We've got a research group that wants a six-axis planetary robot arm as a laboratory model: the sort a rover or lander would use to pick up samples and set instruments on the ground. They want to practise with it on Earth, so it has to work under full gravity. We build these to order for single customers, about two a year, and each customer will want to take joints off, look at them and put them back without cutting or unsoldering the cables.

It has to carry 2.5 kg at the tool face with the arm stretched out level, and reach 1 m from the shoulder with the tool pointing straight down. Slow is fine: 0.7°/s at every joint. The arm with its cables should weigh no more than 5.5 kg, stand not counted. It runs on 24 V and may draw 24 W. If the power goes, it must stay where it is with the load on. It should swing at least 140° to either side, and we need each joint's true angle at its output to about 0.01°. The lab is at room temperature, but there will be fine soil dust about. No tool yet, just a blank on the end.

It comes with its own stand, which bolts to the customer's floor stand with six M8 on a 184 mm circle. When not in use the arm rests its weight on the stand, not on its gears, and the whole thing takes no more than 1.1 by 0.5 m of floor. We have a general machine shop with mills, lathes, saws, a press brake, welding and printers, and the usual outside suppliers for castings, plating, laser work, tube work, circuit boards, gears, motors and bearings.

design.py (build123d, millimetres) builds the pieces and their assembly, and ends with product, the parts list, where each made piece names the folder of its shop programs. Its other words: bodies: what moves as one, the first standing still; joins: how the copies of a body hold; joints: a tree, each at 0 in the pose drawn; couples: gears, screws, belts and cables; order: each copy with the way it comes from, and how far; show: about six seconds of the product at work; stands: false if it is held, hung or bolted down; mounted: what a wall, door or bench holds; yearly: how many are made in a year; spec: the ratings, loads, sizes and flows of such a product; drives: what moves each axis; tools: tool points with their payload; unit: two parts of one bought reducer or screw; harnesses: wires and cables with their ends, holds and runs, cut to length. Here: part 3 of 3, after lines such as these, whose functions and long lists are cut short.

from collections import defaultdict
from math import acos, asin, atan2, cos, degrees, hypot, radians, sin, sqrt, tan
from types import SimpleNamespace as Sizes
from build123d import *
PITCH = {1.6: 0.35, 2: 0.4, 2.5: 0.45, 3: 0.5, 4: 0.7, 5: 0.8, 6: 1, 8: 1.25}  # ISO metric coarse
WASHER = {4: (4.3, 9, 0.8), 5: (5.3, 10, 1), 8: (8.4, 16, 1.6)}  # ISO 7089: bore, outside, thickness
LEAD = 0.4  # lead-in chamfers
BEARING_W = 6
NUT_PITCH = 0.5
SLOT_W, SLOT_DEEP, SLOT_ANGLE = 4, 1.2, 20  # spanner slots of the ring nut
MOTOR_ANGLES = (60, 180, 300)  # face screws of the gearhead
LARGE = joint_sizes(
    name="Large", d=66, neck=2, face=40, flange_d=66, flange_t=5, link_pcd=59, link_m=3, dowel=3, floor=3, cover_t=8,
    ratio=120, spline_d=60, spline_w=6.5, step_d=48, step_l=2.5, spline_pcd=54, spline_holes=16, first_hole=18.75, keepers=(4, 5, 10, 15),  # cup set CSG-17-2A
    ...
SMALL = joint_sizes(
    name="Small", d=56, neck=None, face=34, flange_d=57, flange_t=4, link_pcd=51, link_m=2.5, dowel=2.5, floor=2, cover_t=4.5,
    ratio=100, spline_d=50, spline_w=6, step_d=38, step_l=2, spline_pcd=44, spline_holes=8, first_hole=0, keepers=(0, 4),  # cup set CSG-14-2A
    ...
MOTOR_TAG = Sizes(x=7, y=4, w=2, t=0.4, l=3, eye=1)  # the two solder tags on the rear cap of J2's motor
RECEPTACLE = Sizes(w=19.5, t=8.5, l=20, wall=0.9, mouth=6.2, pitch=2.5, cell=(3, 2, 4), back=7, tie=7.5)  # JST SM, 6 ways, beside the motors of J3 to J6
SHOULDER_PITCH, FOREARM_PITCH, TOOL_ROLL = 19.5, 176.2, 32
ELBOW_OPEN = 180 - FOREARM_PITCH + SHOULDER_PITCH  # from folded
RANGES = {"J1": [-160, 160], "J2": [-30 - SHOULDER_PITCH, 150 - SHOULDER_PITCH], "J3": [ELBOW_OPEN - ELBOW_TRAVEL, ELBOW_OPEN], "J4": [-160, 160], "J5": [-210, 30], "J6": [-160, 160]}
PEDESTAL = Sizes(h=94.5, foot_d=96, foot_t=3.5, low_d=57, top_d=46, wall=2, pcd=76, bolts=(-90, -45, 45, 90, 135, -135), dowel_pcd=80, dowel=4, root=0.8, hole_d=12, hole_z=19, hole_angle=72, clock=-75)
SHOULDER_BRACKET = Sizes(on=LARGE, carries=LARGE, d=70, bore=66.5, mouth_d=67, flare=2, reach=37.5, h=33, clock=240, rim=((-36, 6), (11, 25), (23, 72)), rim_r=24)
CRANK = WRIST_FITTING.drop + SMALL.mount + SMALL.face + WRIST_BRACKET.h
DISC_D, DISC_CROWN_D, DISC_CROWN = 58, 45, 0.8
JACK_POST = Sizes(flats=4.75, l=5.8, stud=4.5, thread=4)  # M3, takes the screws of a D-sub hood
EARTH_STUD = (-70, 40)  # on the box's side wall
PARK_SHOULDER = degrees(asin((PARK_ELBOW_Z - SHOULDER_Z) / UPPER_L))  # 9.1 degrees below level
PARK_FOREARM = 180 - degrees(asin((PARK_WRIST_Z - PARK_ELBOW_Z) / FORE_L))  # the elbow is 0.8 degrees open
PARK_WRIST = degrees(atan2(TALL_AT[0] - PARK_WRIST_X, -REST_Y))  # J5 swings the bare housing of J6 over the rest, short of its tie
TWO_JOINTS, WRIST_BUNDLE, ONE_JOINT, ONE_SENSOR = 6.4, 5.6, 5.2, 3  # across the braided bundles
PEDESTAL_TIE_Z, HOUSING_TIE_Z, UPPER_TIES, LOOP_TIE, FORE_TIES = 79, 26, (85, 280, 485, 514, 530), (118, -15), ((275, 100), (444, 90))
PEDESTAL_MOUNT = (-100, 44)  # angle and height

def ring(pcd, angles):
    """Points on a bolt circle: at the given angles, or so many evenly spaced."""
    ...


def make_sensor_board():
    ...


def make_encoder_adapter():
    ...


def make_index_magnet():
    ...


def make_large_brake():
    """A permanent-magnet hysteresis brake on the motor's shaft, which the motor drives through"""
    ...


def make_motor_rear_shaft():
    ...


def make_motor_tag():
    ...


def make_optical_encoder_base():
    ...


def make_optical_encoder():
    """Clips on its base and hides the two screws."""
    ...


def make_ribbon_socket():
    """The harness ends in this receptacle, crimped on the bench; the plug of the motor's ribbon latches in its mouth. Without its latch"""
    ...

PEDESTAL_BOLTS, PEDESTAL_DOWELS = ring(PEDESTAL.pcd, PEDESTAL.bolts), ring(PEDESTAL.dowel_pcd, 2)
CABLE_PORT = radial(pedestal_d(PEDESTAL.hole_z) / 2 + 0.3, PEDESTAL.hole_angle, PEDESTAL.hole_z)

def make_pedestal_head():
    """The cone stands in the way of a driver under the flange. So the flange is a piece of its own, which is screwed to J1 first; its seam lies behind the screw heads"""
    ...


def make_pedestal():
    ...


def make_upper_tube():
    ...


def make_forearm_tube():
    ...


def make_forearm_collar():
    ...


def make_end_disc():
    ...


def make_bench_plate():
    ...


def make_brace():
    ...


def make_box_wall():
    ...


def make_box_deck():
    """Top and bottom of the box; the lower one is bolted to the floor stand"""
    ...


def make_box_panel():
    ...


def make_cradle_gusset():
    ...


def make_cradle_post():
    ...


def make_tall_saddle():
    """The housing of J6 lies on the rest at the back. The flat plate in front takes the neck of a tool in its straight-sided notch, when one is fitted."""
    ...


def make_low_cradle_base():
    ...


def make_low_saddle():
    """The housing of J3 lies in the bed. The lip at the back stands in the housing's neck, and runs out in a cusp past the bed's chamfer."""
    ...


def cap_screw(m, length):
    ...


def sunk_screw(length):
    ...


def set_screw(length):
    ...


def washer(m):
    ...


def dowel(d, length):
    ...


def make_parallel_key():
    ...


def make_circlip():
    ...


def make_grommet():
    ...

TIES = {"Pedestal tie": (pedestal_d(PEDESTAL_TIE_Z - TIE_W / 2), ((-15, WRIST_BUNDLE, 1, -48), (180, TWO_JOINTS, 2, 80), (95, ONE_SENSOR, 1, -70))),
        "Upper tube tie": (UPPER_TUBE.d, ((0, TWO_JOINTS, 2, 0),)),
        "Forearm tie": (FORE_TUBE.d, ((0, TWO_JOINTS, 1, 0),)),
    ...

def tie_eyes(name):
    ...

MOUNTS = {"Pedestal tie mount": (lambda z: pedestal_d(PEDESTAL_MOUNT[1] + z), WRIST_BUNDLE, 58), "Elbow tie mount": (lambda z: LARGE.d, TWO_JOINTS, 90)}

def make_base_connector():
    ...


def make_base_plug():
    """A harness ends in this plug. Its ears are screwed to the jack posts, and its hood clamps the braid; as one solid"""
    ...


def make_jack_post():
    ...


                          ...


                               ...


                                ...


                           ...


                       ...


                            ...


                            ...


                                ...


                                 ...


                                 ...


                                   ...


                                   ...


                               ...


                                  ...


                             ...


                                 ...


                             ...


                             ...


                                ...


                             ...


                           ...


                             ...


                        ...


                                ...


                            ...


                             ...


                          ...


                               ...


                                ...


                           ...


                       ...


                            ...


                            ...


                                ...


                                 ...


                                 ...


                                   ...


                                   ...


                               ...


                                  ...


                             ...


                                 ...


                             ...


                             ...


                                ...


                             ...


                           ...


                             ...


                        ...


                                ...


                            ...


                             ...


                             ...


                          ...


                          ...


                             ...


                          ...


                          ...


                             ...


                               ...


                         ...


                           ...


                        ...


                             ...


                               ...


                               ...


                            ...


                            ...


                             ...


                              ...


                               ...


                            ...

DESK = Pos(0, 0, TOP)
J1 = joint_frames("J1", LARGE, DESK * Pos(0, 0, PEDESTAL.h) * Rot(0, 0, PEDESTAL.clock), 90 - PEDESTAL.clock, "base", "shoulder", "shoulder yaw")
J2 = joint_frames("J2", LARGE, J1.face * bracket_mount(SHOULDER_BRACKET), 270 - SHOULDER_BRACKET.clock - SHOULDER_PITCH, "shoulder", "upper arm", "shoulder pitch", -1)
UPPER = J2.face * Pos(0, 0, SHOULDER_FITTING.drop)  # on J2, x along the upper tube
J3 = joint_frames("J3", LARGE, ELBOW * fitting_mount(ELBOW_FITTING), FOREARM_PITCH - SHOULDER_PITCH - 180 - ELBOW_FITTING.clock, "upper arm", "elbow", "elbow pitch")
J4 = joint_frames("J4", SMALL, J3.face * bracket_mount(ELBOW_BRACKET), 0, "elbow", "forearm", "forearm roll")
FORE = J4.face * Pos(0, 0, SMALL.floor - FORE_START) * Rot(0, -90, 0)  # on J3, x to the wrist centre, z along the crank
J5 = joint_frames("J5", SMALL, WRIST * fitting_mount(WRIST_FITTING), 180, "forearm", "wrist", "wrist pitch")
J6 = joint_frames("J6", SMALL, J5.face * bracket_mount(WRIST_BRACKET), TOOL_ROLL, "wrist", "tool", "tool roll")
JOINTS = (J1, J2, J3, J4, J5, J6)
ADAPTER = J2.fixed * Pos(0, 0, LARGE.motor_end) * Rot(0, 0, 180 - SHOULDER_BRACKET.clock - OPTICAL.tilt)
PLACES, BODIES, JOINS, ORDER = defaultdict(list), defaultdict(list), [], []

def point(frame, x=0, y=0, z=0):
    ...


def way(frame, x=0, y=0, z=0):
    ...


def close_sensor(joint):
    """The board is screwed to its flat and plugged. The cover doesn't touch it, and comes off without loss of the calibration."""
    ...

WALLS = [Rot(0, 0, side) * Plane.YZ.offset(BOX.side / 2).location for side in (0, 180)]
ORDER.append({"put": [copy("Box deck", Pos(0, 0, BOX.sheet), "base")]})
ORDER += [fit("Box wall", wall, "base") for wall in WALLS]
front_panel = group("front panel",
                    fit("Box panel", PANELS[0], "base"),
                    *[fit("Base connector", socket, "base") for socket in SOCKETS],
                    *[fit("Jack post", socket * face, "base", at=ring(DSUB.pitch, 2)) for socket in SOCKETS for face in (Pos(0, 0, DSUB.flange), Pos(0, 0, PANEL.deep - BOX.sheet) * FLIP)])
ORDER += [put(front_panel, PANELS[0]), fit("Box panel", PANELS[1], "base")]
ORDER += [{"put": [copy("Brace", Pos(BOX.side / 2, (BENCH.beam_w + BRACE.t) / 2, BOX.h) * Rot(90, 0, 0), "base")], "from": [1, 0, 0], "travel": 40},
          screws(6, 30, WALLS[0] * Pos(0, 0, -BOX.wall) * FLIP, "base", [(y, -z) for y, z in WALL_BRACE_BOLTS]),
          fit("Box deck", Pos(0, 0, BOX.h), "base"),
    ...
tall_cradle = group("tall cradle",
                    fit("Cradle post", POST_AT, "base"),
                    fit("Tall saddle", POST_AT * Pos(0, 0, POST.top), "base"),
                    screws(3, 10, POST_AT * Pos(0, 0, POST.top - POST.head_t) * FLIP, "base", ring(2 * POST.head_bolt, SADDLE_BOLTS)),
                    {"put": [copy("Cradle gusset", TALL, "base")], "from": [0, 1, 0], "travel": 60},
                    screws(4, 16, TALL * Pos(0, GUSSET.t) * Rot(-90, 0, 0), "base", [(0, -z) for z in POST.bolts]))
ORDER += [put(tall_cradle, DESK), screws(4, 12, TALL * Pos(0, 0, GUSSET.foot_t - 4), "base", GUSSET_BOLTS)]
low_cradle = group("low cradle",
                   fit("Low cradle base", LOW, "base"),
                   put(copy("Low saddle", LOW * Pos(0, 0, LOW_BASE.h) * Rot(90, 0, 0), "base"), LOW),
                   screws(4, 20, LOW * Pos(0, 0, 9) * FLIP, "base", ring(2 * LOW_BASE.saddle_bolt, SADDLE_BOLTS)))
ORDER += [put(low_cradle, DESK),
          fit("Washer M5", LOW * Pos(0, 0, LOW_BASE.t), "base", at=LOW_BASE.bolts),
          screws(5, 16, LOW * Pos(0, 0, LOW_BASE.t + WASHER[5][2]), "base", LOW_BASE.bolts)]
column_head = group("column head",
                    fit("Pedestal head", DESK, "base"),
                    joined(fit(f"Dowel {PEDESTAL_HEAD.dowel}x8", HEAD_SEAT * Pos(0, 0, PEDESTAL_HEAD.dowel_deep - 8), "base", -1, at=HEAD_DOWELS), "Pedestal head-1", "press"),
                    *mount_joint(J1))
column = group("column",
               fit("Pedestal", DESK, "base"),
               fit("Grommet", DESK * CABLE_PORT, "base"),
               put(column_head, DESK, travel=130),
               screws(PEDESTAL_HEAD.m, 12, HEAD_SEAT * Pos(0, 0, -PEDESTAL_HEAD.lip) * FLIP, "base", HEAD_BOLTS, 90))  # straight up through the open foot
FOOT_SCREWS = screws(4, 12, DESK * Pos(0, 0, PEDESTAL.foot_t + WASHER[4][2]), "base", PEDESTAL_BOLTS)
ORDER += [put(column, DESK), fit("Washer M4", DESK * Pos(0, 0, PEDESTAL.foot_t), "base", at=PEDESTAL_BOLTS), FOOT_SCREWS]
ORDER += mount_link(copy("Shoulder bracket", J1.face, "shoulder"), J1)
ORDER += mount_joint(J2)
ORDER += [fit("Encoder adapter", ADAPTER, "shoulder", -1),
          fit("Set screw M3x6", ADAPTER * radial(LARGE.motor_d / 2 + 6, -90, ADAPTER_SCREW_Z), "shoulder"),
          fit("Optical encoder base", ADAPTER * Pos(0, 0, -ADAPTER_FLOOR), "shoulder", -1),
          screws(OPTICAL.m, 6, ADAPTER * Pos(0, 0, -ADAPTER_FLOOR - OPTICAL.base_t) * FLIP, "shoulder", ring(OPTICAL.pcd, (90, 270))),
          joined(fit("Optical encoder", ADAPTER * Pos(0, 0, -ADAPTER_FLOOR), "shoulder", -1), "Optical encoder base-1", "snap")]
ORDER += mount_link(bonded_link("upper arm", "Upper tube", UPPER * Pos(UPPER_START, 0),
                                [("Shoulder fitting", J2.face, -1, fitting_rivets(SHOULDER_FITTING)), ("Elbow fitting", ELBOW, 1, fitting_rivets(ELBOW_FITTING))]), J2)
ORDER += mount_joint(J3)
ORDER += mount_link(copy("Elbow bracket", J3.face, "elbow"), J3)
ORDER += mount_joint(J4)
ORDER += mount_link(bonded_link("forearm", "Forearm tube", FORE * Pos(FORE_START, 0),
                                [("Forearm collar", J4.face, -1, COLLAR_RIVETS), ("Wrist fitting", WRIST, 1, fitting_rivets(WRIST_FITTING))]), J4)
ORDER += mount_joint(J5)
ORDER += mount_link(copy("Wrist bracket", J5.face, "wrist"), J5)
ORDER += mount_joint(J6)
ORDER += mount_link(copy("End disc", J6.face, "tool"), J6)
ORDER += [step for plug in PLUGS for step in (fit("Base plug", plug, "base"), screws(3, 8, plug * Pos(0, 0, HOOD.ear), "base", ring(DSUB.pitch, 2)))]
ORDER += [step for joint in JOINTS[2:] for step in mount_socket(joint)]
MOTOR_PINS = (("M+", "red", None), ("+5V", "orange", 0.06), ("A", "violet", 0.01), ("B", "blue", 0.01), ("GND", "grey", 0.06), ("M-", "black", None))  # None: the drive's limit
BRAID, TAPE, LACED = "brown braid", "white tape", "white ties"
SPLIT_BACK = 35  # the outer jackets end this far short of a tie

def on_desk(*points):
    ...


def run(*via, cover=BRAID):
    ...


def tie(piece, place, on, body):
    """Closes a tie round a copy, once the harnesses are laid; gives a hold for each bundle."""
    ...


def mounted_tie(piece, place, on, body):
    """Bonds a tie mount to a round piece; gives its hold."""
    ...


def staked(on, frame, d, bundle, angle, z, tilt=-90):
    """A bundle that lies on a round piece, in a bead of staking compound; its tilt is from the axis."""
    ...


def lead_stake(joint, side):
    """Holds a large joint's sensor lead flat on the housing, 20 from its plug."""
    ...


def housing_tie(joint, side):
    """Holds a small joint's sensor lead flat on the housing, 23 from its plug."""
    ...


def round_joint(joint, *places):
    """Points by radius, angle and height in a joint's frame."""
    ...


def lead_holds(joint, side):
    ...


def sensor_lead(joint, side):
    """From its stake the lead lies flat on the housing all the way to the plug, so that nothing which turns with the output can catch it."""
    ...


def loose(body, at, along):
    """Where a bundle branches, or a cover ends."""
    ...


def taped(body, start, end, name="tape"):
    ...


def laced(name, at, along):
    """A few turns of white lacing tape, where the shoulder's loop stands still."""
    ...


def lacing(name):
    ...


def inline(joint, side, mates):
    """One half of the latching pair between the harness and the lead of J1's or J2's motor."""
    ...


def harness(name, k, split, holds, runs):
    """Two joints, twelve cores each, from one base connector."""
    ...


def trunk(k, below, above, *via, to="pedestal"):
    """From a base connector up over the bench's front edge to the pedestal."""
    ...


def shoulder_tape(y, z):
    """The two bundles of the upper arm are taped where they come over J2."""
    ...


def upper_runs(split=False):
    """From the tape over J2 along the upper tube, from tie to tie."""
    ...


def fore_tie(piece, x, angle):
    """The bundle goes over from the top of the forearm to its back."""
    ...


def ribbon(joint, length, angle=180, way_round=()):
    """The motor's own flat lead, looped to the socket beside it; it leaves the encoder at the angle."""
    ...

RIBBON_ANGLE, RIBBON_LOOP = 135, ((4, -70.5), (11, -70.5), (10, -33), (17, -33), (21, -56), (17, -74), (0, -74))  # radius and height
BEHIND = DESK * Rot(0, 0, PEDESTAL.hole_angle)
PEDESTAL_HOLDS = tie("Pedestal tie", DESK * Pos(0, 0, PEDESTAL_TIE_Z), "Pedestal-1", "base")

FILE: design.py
UPPER_HOLDS = [tie("Upper tube tie", UPPER * Pos(x, 0) * Rot(0, 90, 0) * Rot(0, 0, -90), "Upper tube-1", "upper arm") for x in UPPER_TIES]
HARNESSES = [
    {"name": "J1 motor lead", "after": column_head,
     "ends": {"motor": {"on": J1.encoder, "by": "lead", "at": point(BEHIND, LARGE.motor_d / 2, 0, 3), "out": way(CABLE_PORT, z=1), "row": way(CABLE_PORT, y=1), "pitch": 1.3},
              "plug": {**inline(J1, -1, "Shoulder.J1 motor"), "fitted_in_place": True}},
     "runs": [["motor", 68, point(DESK * CABLE_PORT, z=-5), point(DESK * CABLE_PORT, z=4), point(BEHIND, 48, 0, 16), "plug"]],
     "wires": [[f"J1 motor {net}", f"motor.{pin}", f"plug.{pin}", f"AWG26 PTFE {colour}", amps or LARGE.amps] for pin, (net, colour, amps) in enumerate(MOTOR_PINS, 1)]},
    {"name": "J2 motor lead", "after": "Encoder adapter-1",  # soldered and sleeved while the adapter's slot lies open; its plug passes through that slot
     "ends": {**{name: {"on": tag, "by": "solder", "at": point(place, MOTOR_TAG.w / 2, 0, MOTOR_TAG.eye - MOTOR_TAG.l), "out": way(place, x=1)} for name, tag, place in zip(("plus", "minus"), J2.tags, PLACES["Motor tag"])},
              "plug": inline(J2, -1, "Shoulder.J2 motor")},
     "runs": [["plus", 50, *[point(ADAPTER, *p) for p in ((19, -4, -2), (24, -14, -1), (23, -22, 4))], "plug"],
              ["minus", 65, *[point(ADAPTER, *p) for p in ((19, 4, -2), (28, -2, -1), (28, -18, 0), (24, -24, 6))], "plug"]],
     "wires": [["J2 motor M+", "plus.1", "plug.1", "AWG24 PTFE red", LARGE.amps], ["J2 motor M-", "minus.1", "plug.2", "AWG24 PTFE blue", LARGE.amps]]},
    ribbon(J3, 40), ribbon(J4, 33), ribbon(J6, 33),
    # the spare length of J5's ribbon stands in a long loop up the motor's outer side
    ribbon(J5, 126, RIBBON_ANGLE, (*[(r, RIBBON_ANGLE, z) for r, z in RIBBON_LOOP], ((SMALL.motor_d + RECEPTACLE.t) / 2, -90, RIBBON_LOOP[-1][1]))),
    harness("Shoulder", 0, loose("base", *on_desk((46, -52, 43)), [-0.48, 0.75, 0.45]),
            {"back": PEDESTAL_HOLDS[3],
             "front": mounted_tie("Pedestal tie mount", DESK * Rot(0, 0, PEDESTAL_MOUNT[0]) * Pos(0, 0, PEDESTAL_MOUNT[1]), "Pedestal-1", "base"),
             **laced("low lacing", (-24, -34, 57), (-3.6, -2.4, 3)), **laced("middle lacing", (-69, -80, 118), (0.5, 0, 5)),
             "J1": lead_stake(J1, -1), "J2": lead_stake(J2, 1),
             "J2 side": {**staked("Shoulder bracket-1", J2.fixed, SHOULDER_BRACKET.mouth_d, ONE_SENSOR + 1.5, -45, -11), "along": [0.3, 0.95, -0.1]},
             "shoulder": tie("Shoulder motor tie", ADAPTER * Pos(0, 0, 28) * Rot(0, 0, 35), J2.motor, "shoulder")[0]},
            [*trunk(0, 305, 179, to="split"), run("split", 65, *on_desk((28, -26, 62)), "pedestal"), run("split", 112, *on_desk((36, -15, 54), (24, 20, 70)), "back"),
             run("back", 172, *on_desk((-16, 34, 78), (-14, 66, 64)), *[point(BEHIND, *p) for p in ((112, 24, 36), (118, 6, 12), (98, 0, 8))], "J1 motor"),
             # a turn of spare length stands beside the pedestal
             run("pedestal", 214, *on_desk((40, 14, 93), (66, 14, 84), (79, -4, 58), (62, -28, 35), (28, -37, 30)), "front"),
             run("front", 20.6, "low lacing 1"), lacing("low lacing"),
             run("front", 120, *on_desk((-24, -32, 62), (-50, -56, 88)), "middle lacing 1"), lacing("middle lacing"),
             run("middle lacing 2", 90, *on_desk((-62, -74, 136), (-44, -54, 136), (-26, -36, 131)), "J1"), run("J1", 20, "J1 sensor", cover=None),
             run("low lacing 2", 236, *on_desk((-52, -58, 84), (-70, -76, 122), (-68, -76, 166), (-48, -60, 198), (-24, -42, 204)), "shoulder", cover=LACED),
             run("shoulder", 48, point(ADAPTER, 13, 24, 26), "J2 motor", cover=None),
             run("shoulder", 82, *on_desk((22, -24, 194), (6, -46, 216)), "J2 encoder", cover=None),
             run("shoulder", 76, *on_desk((12, -12, 194), (9, 6, 208), (6, 20, 213)), "J2 side"),
             run("J2 side", 142, *on_desk((44, 56, 222), (74, 68, 214), (72, 72, 190), (52, 73.5, 178)), "J2"), run("J2", 20, "J2 sensor", cover=None)]),

    harness("Elbow", 1, loose("upper arm", point(UPPER, UPPER_TIES[2] - SPLIT_BACK, -tie_eyes("Upper tube tie")[0].position.X, TWO_JOINTS / 2), way(UPPER, x=1)),
            {**shoulder_tape(107, 218), **{f"upper {k + 1}": holds[0] for k, holds in enumerate(UPPER_HOLDS)},
             "J3": lead_stake(J3, 1),
             "gearhead": tie("Elbow gearhead tie", J3.fixed * Pos(0, 0, LARGE.brake_z + 8) * Rot(0, 0, 45), J3.gearhead, "upper arm")[0],
             "elbow": tie("Elbow motor tie", J4.fixed * Pos(0, 0, SMALL.motor_end + 2) * Rot(0, 0, -130), J4.motor, "elbow")[0],
             **lead_holds(J4, -1), **taped("elbow", *round_joint(J4, (11, -132, -90), (13, -139, -78)), "sleeve")},
            [*trunk(1, 277, 335, (48, -5, 48), (24, 37, 56), (-12, 36, 68), (-25, 18, 75)),
             run("pedestal", 345, *on_desk((-34, -22, 78), (-52, -44, 100), (-60, -46, 144), (-50, -20, 194), (-20, 34, 218)), "shoulder 1"),
             *upper_runs(split=True),
             run("upper 5", 110, [508, 88, 742], [522, 54, 744], "J3"), run("J3", 20, "J3 sensor", cover=None),
             run("upper 5", 93, [520, 122, 742], [548, 132, 754], "J3 motor"), run("upper 5", 74, [522, 122, 736], [546, 130, 733], "gearhead"),
             run("gearhead", 321, [590, 132, 778], [641, 130, 799], [685, 115, 792], [712, 80, 764], [676, 30, 736], "sleeve 1"),
             run("sleeve 1", 12.3, "sleeve 2", cover=TAPE), run("sleeve 2", 17.1, "elbow", cover=None),
             run("elbow", 72, *round_joint(J4, (13, -120, -40), (14, -75, -25), (13, -20, -27)), "J4 motor", cover=None),
             run("elbow", 82, *round_joint(J4, (13, -130, -54), (24, -95, -48), (36, -62, -36), (34.5, -56, -24), (30.5, -56, -9), (29.8, -56, -2)), "J4 side"), *sensor_lead(J4, -1)]),
    harness("Wrist", 2, loose("forearm", point(FORE, FORE_TIES[1][0] - SPLIT_BACK, tie_eyes("Forearm tie")[0].position.X, CRANK - 3), way(FORE, 1, 0, 0.17)),
            {**shoulder_tape(100, 218), **{f"upper {k + 1}": holds[1] for k, holds in enumerate(UPPER_HOLDS)},
             "J3": mounted_tie("Elbow tie mount", J3.fixed * Rot(0, 0, -103) * Pos(0, 0, 22), J3.housing, "upper arm"),
             **dict(zip(("forearm 1", "loop"), fore_tie("Forearm loop tie", *LOOP_TIE))), **taped("forearm", *round_joint(J4, (35, -13, 70), (35.5, -7, 53))),
             "collar": loose("forearm", *round_joint(J4, (23.5, -30, 53)), way(J4.fixed * Rot(0, 0, -30), -0.55, 0.1, 1)),
             **{f"forearm {k + 2}": fore_tie("Forearm tie", *place)[0] for k, place in enumerate(FORE_TIES)},
             "wrist": tie("Wrist groove tie", J5.fixed * Pos(0, 0, -SMALL.spline_w / 2) * Rot(0, 0, -40), "Small circular spline-2", "forearm")[0],
             "J5": housing_tie(J5, -1), **lead_holds(J6, 1), "arch 1": loose("forearm", [108, 15, 718], [0.85, -0.1, 0.5]), "arch 2": loose("forearm", [125, 14, 733], [0.55, 0, 0.85]),
             "hand": tie("Wrist motor tie", J6.fixed * Pos(0, 0, SMALL.motor_z - 14) * Rot(0, 0, 90), J6.gearhead, "wrist")[0]},
            [*trunk(2, 264, 344, (50, -5, 55), (24, 37, 63), (-12, 36, 75), (-25, 18, 81)),
             run("pedestal", 339, *on_desk((-31, -22, 84), (-46, -42, 104), (-53, -44, 144), (-44, -20, 190), (-16, 28, 215)), "shoulder 1"),
             *upper_runs(),
             # over J3's housing and down its outer side; the loop that hangs from there unrolls as the elbow opens
             run("upper 5", 171, [525, 90, 752], [560, 72, 781], [592, 55, 770], "J3"),
             run("J3", 305, [611, 44, 708], [603, 5, 685], [591, -35, 707], [573, -48, 734], [537, -42, 760], [508, -28, 768], "collar"),
             run("collar", 21.3, "loop", cover=TAPE),
             # one turn of spare length stands over the collar; both its ends lie in the same tie, so it rolls with the forearm
             run("loop", 36, *round_joint(J4, (26, -15, 82)), "tape 1"), run("tape 1", 17.5, "tape 2", cover=TAPE),
             run("tape 2", 54, *round_joint(J4, (29, 0, 43), (20, 2, 55)), "forearm 1"),
             run("forearm 1", 173, [400, 6, 758], [350, 17, 734], "forearm 2", 141, "split", SPLIT_BACK + 0.3, "forearm 3"),
             run("forearm 3", 110, *round_joint(J5, (36, -35, -42), (22, -20, -44), (16, -30, -28), (14, -70, -26)), "J5 motor"),
             run("forearm 3", 100, [104, 22, 678], [82, 40, 676], [64, 46, 684], [72, 36, 696], "wrist"),
             run("wrist", 56, [97, 12, 716], [94, 15, 730], "J5"), run("J5", 23, "J5 sensor", cover=None),
             run("wrist", 27.5, "arch 1"), run("arch 1", 23, "arch 2", cover=TAPE),
             run("arch 2", 300, [164, 22, 788], [154, 22, 825], [131, 16, 859], [99, 10, 875], [72, 3, 855], [63, -3, 815], "hand"),
             run("hand", 76, *round_joint(J6, (15, 150, -31), (14, 220, -26), (14, 290, -23), (13, 345, -27)), "J6 motor", cover=None),
             run("hand", 75, *round_joint(J6, (18, 125, -35), (27, 90, -35), (32, 62, -24), (30.5, 56, -9)), "J6 side"), *sensor_lead(J6, 1)]),
    {"name": "Earth",
     "ends": {"arm": {"on": FOOT_SCREWS["put"][0], "by": "ring M4", "at": point(DESK, *PEDESTAL_BOLTS[0], PEDESTAL.foot_t + WASHER[4][2]), "out": [1, -0.2, 0], "row": [0, 0, 1]},
              "box": {"on": BOX_EARTH["put"][0], "by": "ring M4", "at": point(WALLS[0], *EARTH_STUD, WASHER[4][2]), "out": [0, 0, 1], "row": [1, 0, 0]}},
     "runs": [["arm", 469, *on_desk((63, -46, 8), (130, -46, 8), (158, -52, 2), (172, -62, -35), (160, -70, -180)), "box"]],
     "wires": [["PE", "arm.1", "box.1", "0.75 mm2 green-yellow"]]},
]
ORDER += [step for joint in JOINTS for step in close_sensor(joint)]


def copies(name, piece):
    return [place * piece for place in PLACES[name]]


if __name__ == "__main__":
    assembly = Compound(children=[
        *copies("Box deck", make_box_deck()),  # Box deck
        *copies("Box wall", make_box_wall()),  # Box wall
        *copies("Box panel", make_box_panel()),  # Box panel
        *copies("Base connector", make_base_connector()),  # Base connector
        *copies("Base plug", make_base_plug()),  # Base plug
        *copies("Jack post", make_jack_post()),  # Jack post
        *copies("Brace", make_brace()),  # Brace
        *copies("Bench plate", make_bench_plate()),  # Bench plate
        *copies("Cradle post", make_cradle_post()),  # Cradle post
        *copies("Tall saddle", make_tall_saddle()),  # Tall saddle
        *copies("Cradle gusset", make_cradle_gusset()),  # Cradle gusset
        *copies("Low cradle base", make_low_cradle_base()),  # Low cradle base
        *copies("Low saddle", make_low_saddle()),  # Low saddle
        *copies("Pedestal", make_pedestal()),  # Pedestal
        *copies("Pedestal head", make_pedestal_head()),  # Pedestal head
        *copies("Grommet", make_grommet()),  # Grommet
        *copies("Sensor board", make_sensor_board()),  # Sensor board
        *copies("Index magnet", make_index_magnet()),  # Index magnet
        *copies("Parallel key", make_parallel_key()),  # Parallel key
        *copies("Circlip", make_circlip()),  # Circlip
        *copies("Shoulder bracket", make_shoulder_bracket()),  # Shoulder bracket
        *copies("Motor rear shaft", make_motor_rear_shaft()),  # Motor rear shaft
        *copies("Motor tag", make_motor_tag()),  # Motor tag
        *copies("Encoder adapter", make_encoder_adapter()),  # Encoder adapter
        *copies("Optical encoder base", make_optical_encoder_base()),  # Optical encoder base
        *copies("Optical encoder", make_optical_encoder()),  # Optical encoder
        *copies("Upper tube", make_upper_tube()),  # Upper tube
        *copies("Shoulder fitting", make_shoulder_fitting()),  # Shoulder fitting
        *copies("Upper tube rivet", make_upper_tube_rivet()),  # Upper tube rivet
        *copies("Elbow fitting", make_elbow_fitting()),  # Elbow fitting
        *copies("Ribbon socket", make_ribbon_socket()),  # Ribbon socket
        *copies("Elbow bracket", make_elbow_bracket()),  # Elbow bracket
        *copies("Forearm tube", make_forearm_tube()),  # Forearm tube
        *copies("Forearm collar", make_forearm_collar()),  # Forearm collar
        *copies("Forearm tube rivet", make_forearm_tube_rivet()),  # Forearm tube rivet
        *copies("Wrist fitting", make_wrist_fitting()),  # Wrist fitting
        *copies("Wrist bracket", make_wrist_bracket()),  # Wrist bracket
        *copies("End disc", make_end_disc()),  # End disc
        *copies("Pedestal tie", make_pedestal_tie()),  # Pedestal tie
        *copies("Pedestal tie mount", make_pedestal_tie_mount()),  # Pedestal tie mount
        *copies("Elbow tie mount", make_elbow_tie_mount()),  # Elbow tie mount
        *copies("Upper tube tie", make_upper_tube_tie()),  # Upper tube tie
        *copies("Shoulder motor tie", make_shoulder_motor_tie()),  # Shoulder motor tie
        *copies("Elbow gearhead tie", make_elbow_gearhead_tie()),  # Elbow gearhead tie
        *copies("Elbow motor tie", make_elbow_motor_tie()),  # Elbow motor tie
        *copies("Forearm loop tie", make_forearm_loop_tie()),  # Forearm loop tie
        *copies("Forearm tie", make_forearm_tie()),  # Forearm tie
        *copies("Wrist groove tie", make_wrist_groove_tie()),  # Wrist groove tie
        *copies("Wrist housing tie", make_wrist_housing_tie()),  # Wrist housing tie
        *copies("Wrist motor tie", make_wrist_motor_tie()),  # Wrist motor tie
        *copies("Large housing", make_large_housing()),  # Large housing
        *copies("Large output shaft", make_large_output_shaft()),  # Large output shaft
        *copies("Large output flange", make_large_output_flange()),  # Large output flange
        *copies("Large motor carrier", make_large_motor_carrier()),  # Large motor carrier
        *copies("Large gearhead", make_large_gearhead()),  # Large gearhead
        *copies("Large gear shaft", make_large_gear_shaft()),  # Large gear shaft
        *copies("Large brake", make_large_brake()),  # Large brake
        *copies("Large motor", make_large_motor()),  # Large motor
        *copies("Large motor encoder", make_large_motor_encoder()),  # Large motor encoder
        *copies("Large wave generator", make_large_wave_generator()),  # Large wave generator
        *copies("Large flexspline", make_large_flexspline()),  # Large flexspline
        *copies("Large scale ring", make_large_scale_ring()),  # Large scale ring
        *copies("Large inner ring", make_large_inner_ring()),  # Large inner ring
        *copies("Large bearing balls", make_large_bearing_balls()),  # Large bearing balls
        *copies("Large outer ring", make_large_outer_ring()),  # Large outer ring
        *copies("Large input coupling", make_large_input_coupling()),  # Large input coupling
        *copies("Large input inner ring", make_large_input_inner_ring()),  # Large input inner ring
        *copies("Large input outer ring", make_large_input_outer_ring()),  # Large input outer ring
        *copies("Large input ring nut", make_large_input_ring_nut()),  # Large input ring nut
        *copies("Large ring nut", make_large_ring_nut()),  # Large ring nut
        *copies("Large dust seal", make_large_dust_seal()),  # Large dust seal
        *copies("Large shim", make_large_shim()),  # Large shim
        *copies("Large circular spline", make_large_circular_spline()),  # Large circular spline
        *copies("Large cup clamp", make_large_cup_clamp()),  # Large cup clamp
        *copies("Large side vane", make_large_side_vane()),  # Large side vane
        *copies("Large socket tie", make_large_socket_tie()),  # Large socket tie
        *copies("Large sensor cover", make_large_sensor_cover()),  # Large sensor cover
        *copies("Small housing", make_small_housing()),  # Small housing
        *copies("Small output shaft", make_small_output_shaft()),  # Small output shaft
        *copies("Small output flange", make_small_output_flange()),  # Small output flange
        *copies("Small motor carrier", make_small_motor_carrier()),  # Small motor carrier
        *copies("Small gearhead", make_small_gearhead()),  # Small gearhead
        *copies("Small gear shaft", make_small_gear_shaft()),  # Small gear shaft
        *copies("Small motor", make_small_motor()),  # Small motor
        *copies("Small motor encoder", make_small_motor_encoder()),  # Small motor encoder
        *copies("Small wave generator", make_small_wave_generator()),  # Small wave generator
        *copies("Small flexspline", make_small_flexspline()),  # Small flexspline
        *copies("Small scale ring", make_small_scale_ring()),  # Small scale ring
        *copies("Small inner ring", make_small_inner_ring()),  # Small inner ring
        *copies("Small bearing balls", make_small_bearing_balls()),  # Small bearing balls
        *copies("Small outer ring", make_small_outer_ring()),  # Small outer ring
        *copies("Small input coupling", make_small_input_coupling()),  # Small input coupling
        *copies("Small input inner ring", make_small_input_inner_ring()),  # Small input inner ring
        *copies("Small input outer ring", make_small_input_outer_ring()),  # Small input outer ring
        *copies("Small input ring nut", make_small_input_ring_nut()),  # Small input ring nut
        *copies("Small ring nut", make_small_ring_nut()),  # Small ring nut
        *copies("Small dust seal", make_small_dust_seal()),  # Small dust seal
        *copies("Small shim", make_small_shim()),  # Small shim
        *copies("Small circular spline", make_small_circular_spline()),  # Small circular spline
        *copies("Small cup clamp", make_small_cup_clamp()),  # Small cup clamp
        *copies("Small side vane", make_small_side_vane()),  # Small side vane
        *copies("Small socket tie", make_small_socket_tie()),  # Small socket tie
        *copies("Small sensor cover", make_small_sensor_cover()),  # Small sensor cover
        *copies("Dowel 2.5x8", dowel(2.5, 8)),  # Dowel 2.5x8
        *copies("Dowel 3x8", dowel(3, 8)),  # Dowel 3x8
        *copies("Dowel 4x12", dowel(4, 12)),  # Dowel 4x12
        *copies("Screw M1.6x4", cap_screw(1.6, 4)),  # Screw M1.6x4
        *copies("Screw M2.5x6", cap_screw(2.5, 6)),  # Screw M2.5x6
        *copies("Screw M3x10", cap_screw(3, 10)),  # Screw M3x10
        *copies("Screw M3x12", cap_screw(3, 12)),  # Screw M3x12
        *copies("Screw M3x16", cap_screw(3, 16)),  # Screw M3x16
        *copies("Screw M3x8", cap_screw(3, 8)),  # Screw M3x8
        *copies("Screw M4x10", cap_screw(4, 10)),  # Screw M4x10
        *copies("Screw M4x12", cap_screw(4, 12)),  # Screw M4x12
        *copies("Screw M4x16", cap_screw(4, 16)),  # Screw M4x16
        *copies("Screw M4x20", cap_screw(4, 20)),  # Screw M4x20
        *copies("Screw M5x12", cap_screw(5, 12)),  # Screw M5x12
        *copies("Screw M5x16", cap_screw(5, 16)),  # Screw M5x16
        *copies("Screw M6x25", cap_screw(6, 25)),  # Screw M6x25
        *copies("Screw M6x30", cap_screw(6, 30)),  # Screw M6x30
        *copies("Screw M8x25", cap_screw(8, 25)),  # Screw M8x25
        *copies("Screw M8x30", cap_screw(8, 30)),  # Screw M8x30
        *copies("Set screw M3x6", set_screw(6)),  # Set screw M3x6
        *copies("Sunk screw M2x6", sunk_screw(6)),  # Sunk screw M2x6
        *copies("Washer M4", washer(4)),  # Washer M4
        *copies("Washer M5", washer(5)),  # Washer M5
        *copies("Washer M8", washer(8)),  # Washer M8
    ])

# ---------------------------------------------------------------- product
GOLD = "#c9ac6c aluminium"


def made(name, material, finish, **more):
    return {name: {"folder": name.lower().replace(" ", "_"), "material": material, "finish": finish, **more}}


def bought(name, unit, material, finish, grams, **more):
    return {name: {"bought": unit, "material": material, "finish": finish, "grams": grams, **more}}


def thread(d, place, length, male=False, pitch=None):
    return {"male": male, "d": d, "pitch": pitch or PITCH[d], "from": point(place), "to": point(place, z=-length)}


def joint_pieces(j, reducer, gearmotor, poles, grams):
    n, bearing = j.name, f"thin section bearing {j.bearing_d} x {j.bearing_od} x {BEARING_W}, angular contact, stainless, matched back to back"
    return {**made(f"{n} housing", "aluminium 7075-T6", GOLD, threads=[thread(j.nut_d, Pos(0, 0, j.seal_z), j.nut_t, pitch=NUT_PITCH)]),
            **made(f"{n} output shaft", "titanium grade 2", "titanium"),
            **made(f"{n} output flange", "aluminium 7075-T6", GOLD),
            **{name: entry for nut in (j, j.input) for name, entry in
               made(f"{nut.name} ring nut", "stainless steel 303", "stainless steel", threads=[thread(nut.nut_d, Pos(0, 0, nut.nut_t - SLOT_DEEP), nut.nut_t - SLOT_DEEP - LEAD, True, NUT_PITCH)]).items()},
            **made(f"{n} shim", "stainless steel 304", "stainless steel"),
            **made(f"{n} dust seal", "PTFE", "white plastic", flexible=True),
            **made(f"{n} cup clamp", "stainless steel 303", "stainless steel"),
            **made(f"{n} motor carrier", "aluminium 7075-T6", GOLD, threads=[thread(j.input.nut_d, Pos(0, 0, -j.spline_w - 0.5), j.hub_out - 0.5, pitch=NUT_PITCH)]),
            **made(f"{n} input coupling", "stainless steel 303", "stainless steel"),
            **made(f"{n} sensor cover", "acetal (POM)", "white plastic"),
            **made(f"{n} side vane", "aluminium 6061-T6", "aluminium"),
            **bought(f"{n} circular spline", reducer, "stainless steel", "grey steel", grams.spline),
            **bought(f"{n} flexspline", reducer, "alloy steel", "bright steel", grams.cup),
            **bought(f"{n} wave generator", reducer, "bearing steel", "bright steel", grams.wave),
            **{f"{n} input {which} ring": {"bought": f"BEARING {j.input.number}", "finish": "bright steel"} for which in ("inner", "outer")},
            **bought(f"{n} inner ring", bearing, "stainless steel", "bright steel", grams.ring),
            **bought(f"{n} outer ring", bearing, "stainless steel", "bright steel", grams.ring + 2),
            **bought(f"{n} bearing balls", bearing, "stainless steel", "bright steel", grams.balls),
            **bought(f"{n} scale ring", f"magnetic encoder ring {j.scale_d} mm, {poles} poles of 2 mm", "ferrite on steel", "black", grams.scale),
            **bought(f"{n} gearhead", gearmotor, "steel", "blackened steel", grams.gearhead, threads=[thread(2, Pos(*p), 5) for p in ring(j.gear_pcd, MOTOR_ANGLES)]),
            **bought(f"{n} gear shaft", gearmotor, "stainless steel", "bright steel", 1),
            **bought(f"{n} motor", gearmotor, "steel", "nickel", grams.motor),
            **bought(f"{n} motor encoder", gearmotor, "plastic", "black plastic", grams.encoder),
            **bought(f"{n} socket tie", "cable tie 2.5 x 160, nylon, 80 N", "PA6", "white plastic", 0.3, flexible=True)}


LARGE_GEARMOTOR = "planetary gear motor 22 mm, brushed, 24 V, 369.5 to 1, 20 rpm, 1 N m, with a passive hysteresis brake of 1.5 mN m on the motor shaft, and encoder or rear shaft"
OPTICAL_ENCODER = "optical encoder HEDS 5540, 500 counts, 5 V, five-pin header"
PIECES = {
    **joint_pieces(LARGE, "strain wave reducer, cup component set CSG-17-2A, 120 to 1, keyed Oldham hub, vacuum greased, 51 N m average, 70 N m repeated peak, 112 N m momentary",
                   LARGE_GEARMOTOR, 90,
                   Sizes(spline=75, cup=30, wave=45, ring=13, balls=5, scale=9, gearhead=68, motor=54, encoder=5)),
    **joint_pieces(SMALL, "strain wave reducer, cup component set CSG-14-2A, 100 to 1, keyed Oldham hub, vacuum greased, 14 N m average, 36 N m repeated peak, 70 N m momentary",
                   "planetary gear motor 16 mm, brushed, 24 V, 246 to 1, 20 rpm, 0.3 N m, with encoder", 74,
                   Sizes(spline=45, cup=18, wave=27, ring=8, balls=3, scale=9, gearhead=33, motor=18, encoder=2)),
    **{name: entry for piece in ("Pedestal", "Pedestal head", "Shoulder bracket", "Shoulder fitting", "Elbow fitting", "Elbow bracket", "Forearm collar", "Wrist fitting", "Wrist bracket", "End disc")
       for name, entry in made(piece, "aluminium 7075-T6", GOLD).items()},
    **{name: entry for piece in ("Upper tube", "Forearm tube", "Box panel", "Cradle gusset", "Cradle post", "Low cradle base") for name, entry in made(piece, "aluminium 6061-T6", GOLD).items()},
    **{name: entry for piece in ("Bench plate", "Brace", "Box wall", "Box deck", "Encoder adapter") for name, entry in made(piece, "aluminium 6061-T6", "aluminium").items()},
    **made("Tall saddle", "acetal (POM)", "white plastic"),
    **made("Low saddle", "acetal (POM)", "white plastic"),
    **made("Sensor board", "FR4", "green"),
    **bought("Large brake", LARGE_GEARMOTOR, "steel", "nickel", 10),
    **bought("Motor rear shaft", LARGE_GEARMOTOR, "stainless steel", "bright steel", 0.8),
    **bought("Motor tag", LARGE_GEARMOTOR, "brass", "brass", 0.02),
    **bought("Optical encoder", OPTICAL_ENCODER, "plastic", "black plastic", 15),
    **bought("Optical encoder base", OPTICAL_ENCODER, "plastic", "black plastic", 3),
    **bought("Index magnet", "block magnet 2 x 2 x 2, samarium cobalt, 1.05 T", "samarium cobalt", "grey steel", 0.07),
    **bought("Parallel key", "parallel key DIN6885 A 2 x 2 x 8, steel C45", "steel C45", "bright steel", 0.24),
    **bought("Circlip", "shaft circlip DIN 471 8 x 0.8, groove 7.6 x 0.9", "spring steel", "blackened spring steel", 0.235, flexible=True),
    **bought("Jack post", "D-sub jack post M3, 4.75 across flats", "brass", "nickel", 0.9,
             threads=[thread(3, Pos(0, 0, 0), JACK_POST.stud, True), thread(3, Pos(0, 0, JACK_POST.l), JACK_POST.thread)]),
    **bought("Ribbon socket", "JST SM receptacle housing SMR-06V-B, 6 ways, with crimp pin contacts", "plastic", "black plastic", 1.5),
    **bought("Base connector", "D-sub 25 bulkhead adapter", "steel", "nickel", 22),
    **bought("Base plug", "D-sub 25 crimp plug in a straight die-cast hood with braid clamp", "zinc", "nickel", 55),
    **bought("Grommet", "rubber grommet for a 12 mm hole, 12 x 8, 3 mm panel", "rubber", "black rubber", 1, flexible=True),
    **bought("Upper tube rivet", "blind rivet 2.4 x 6, dome, aluminium, grip 2 to 4", "aluminium AlMg3.5", "aluminium", 0.2, set=True),
    **bought("Forearm tube rivet", "blind rivet 2.4 x 6, dome, aluminium, grip 2 to 4", "aluminium AlMg3.5", "aluminium", 0.2, set=True),
    **{name: entry for tie, (d, _) in TIES.items() for name, entry in bought(tie, f"cable tie 2.5 x {300 if d > 40 else 160}, nylon, 80 N", "PA6", "white plastic", 0.4, flexible=True).items()},
    **{name: entry for mount in MOUNTS for name, entry in bought(mount, "cable tie mount 9 x 9 for bonding, nylon, with its tie", "PA6", "white plastic", 0.25, flexible=True).items()},
    # The flanges carry the torque by friction, so the cap screws are of class 12.9. Screws and ring nuts go in with thread locker.
    **{name: {"bought": f"ISO4762 {name.split()[-1]} 12.9", "finish": "nickel"} for name in PLACES if name.startswith("Screw")},
    **{name: {"bought": f"{standard} {name.split()[-1]}", "finish": "stainless steel"} for name in PLACES
       for kind, standard in (("Sunk screw", "ISO10642"), ("Set screw", "ISO4026"), ("Washer", "ISO7089"), ("Dowel", "ISO2338")) if name.startswith(kind)},
}
# Parked, with the other three joints at 0. Over the beam the controller stops J2 and J3 here
PARKED = {J2.name: PARK_SHOULDER - SHOULDER_PITCH, J3.name: ELBOW_OPEN - (180 - PARK_FOREARM + PARK_SHOULDER), J5.name: PARK_WRIST}
ARM_GRAMS = 4600
STAND_GRAMS = 30000  # estimate: bench, box, brace and cradles

product = {
    "name": "Lightweight six-axis planetary robot arm, laboratory model",
    "yearly": 2,
    "pieces": PIECES,
    "bodies": dict(BODIES),
    "joins": JOINS,
    "joints": [*[{"name": a.name, "type": "hinge", "on": a.on, "moves": a.moves, "at": point(a.fixed, z=a.j.bearing_z + BEARING_W), "axis": way(a.fixed, z=a.sense), "range": RANGES[a.label]} for a in JOINTS],
               *[{"name": f"{a.label} input", "type": "hinge", "on": a.on, "moves": f"{a.label} input", "at": point(a.fixed, z=a.j.motor_z), "axis": way(a.fixed, z=a.sense)} for a in JOINTS]],
    "couples": [{"follows": f"{a.label} input", "drive": a.name, "ratio": -a.j.ratio, "between": [a.wave, a.cup], "unit": True} for a in JOINTS],
    "drives": [{"joint": a.name, "by": [a.motor, a.shaft], "rated": a.j.rated, "peak": a.j.peak, "speed": 0.7, "brake": a.j.brake_l > 0} for a in JOINTS],
    "tools": [{"on": "End disc-1", "at": point(J6.face, z=SMALL.floor + DISC_CROWN), "payload_kg": 2.5}],
    "harnesses": HARNESSES,
    "order": ORDER,
    "show": [{"move": {J2.name: 40, J3.name: -60, J5.name: -130}, "seconds": 1.5},  # unfold
             {"move": {J1.name: -60, J2.name: 25, J3.name: -215, J4.name: 90, J5.name: -15}, "seconds": 2},  # reach out, elbow up, and aim the tool
             {"move": {J3.name: -235, J2.name: 5, J5.name: -54, J6.name: 160}, "seconds": 1.5},  # set the instrument down and turn it
             {"move": {J1.name: 0, J2.name: 0, J3.name: 0, J4.name: 0, J5.name: 0, J6.name: 0}, "seconds": 2},  # fold over the beam
             {"move": PARKED, "seconds": 1}],  # lie down in the cradles
    "stands": False,
    "mounted": ["Box deck-1"],  # by its six M8 threads
    "spec": {"grams": ARM_GRAMS + STAND_GRAMS, "volts": 24, "watts": 24},
}
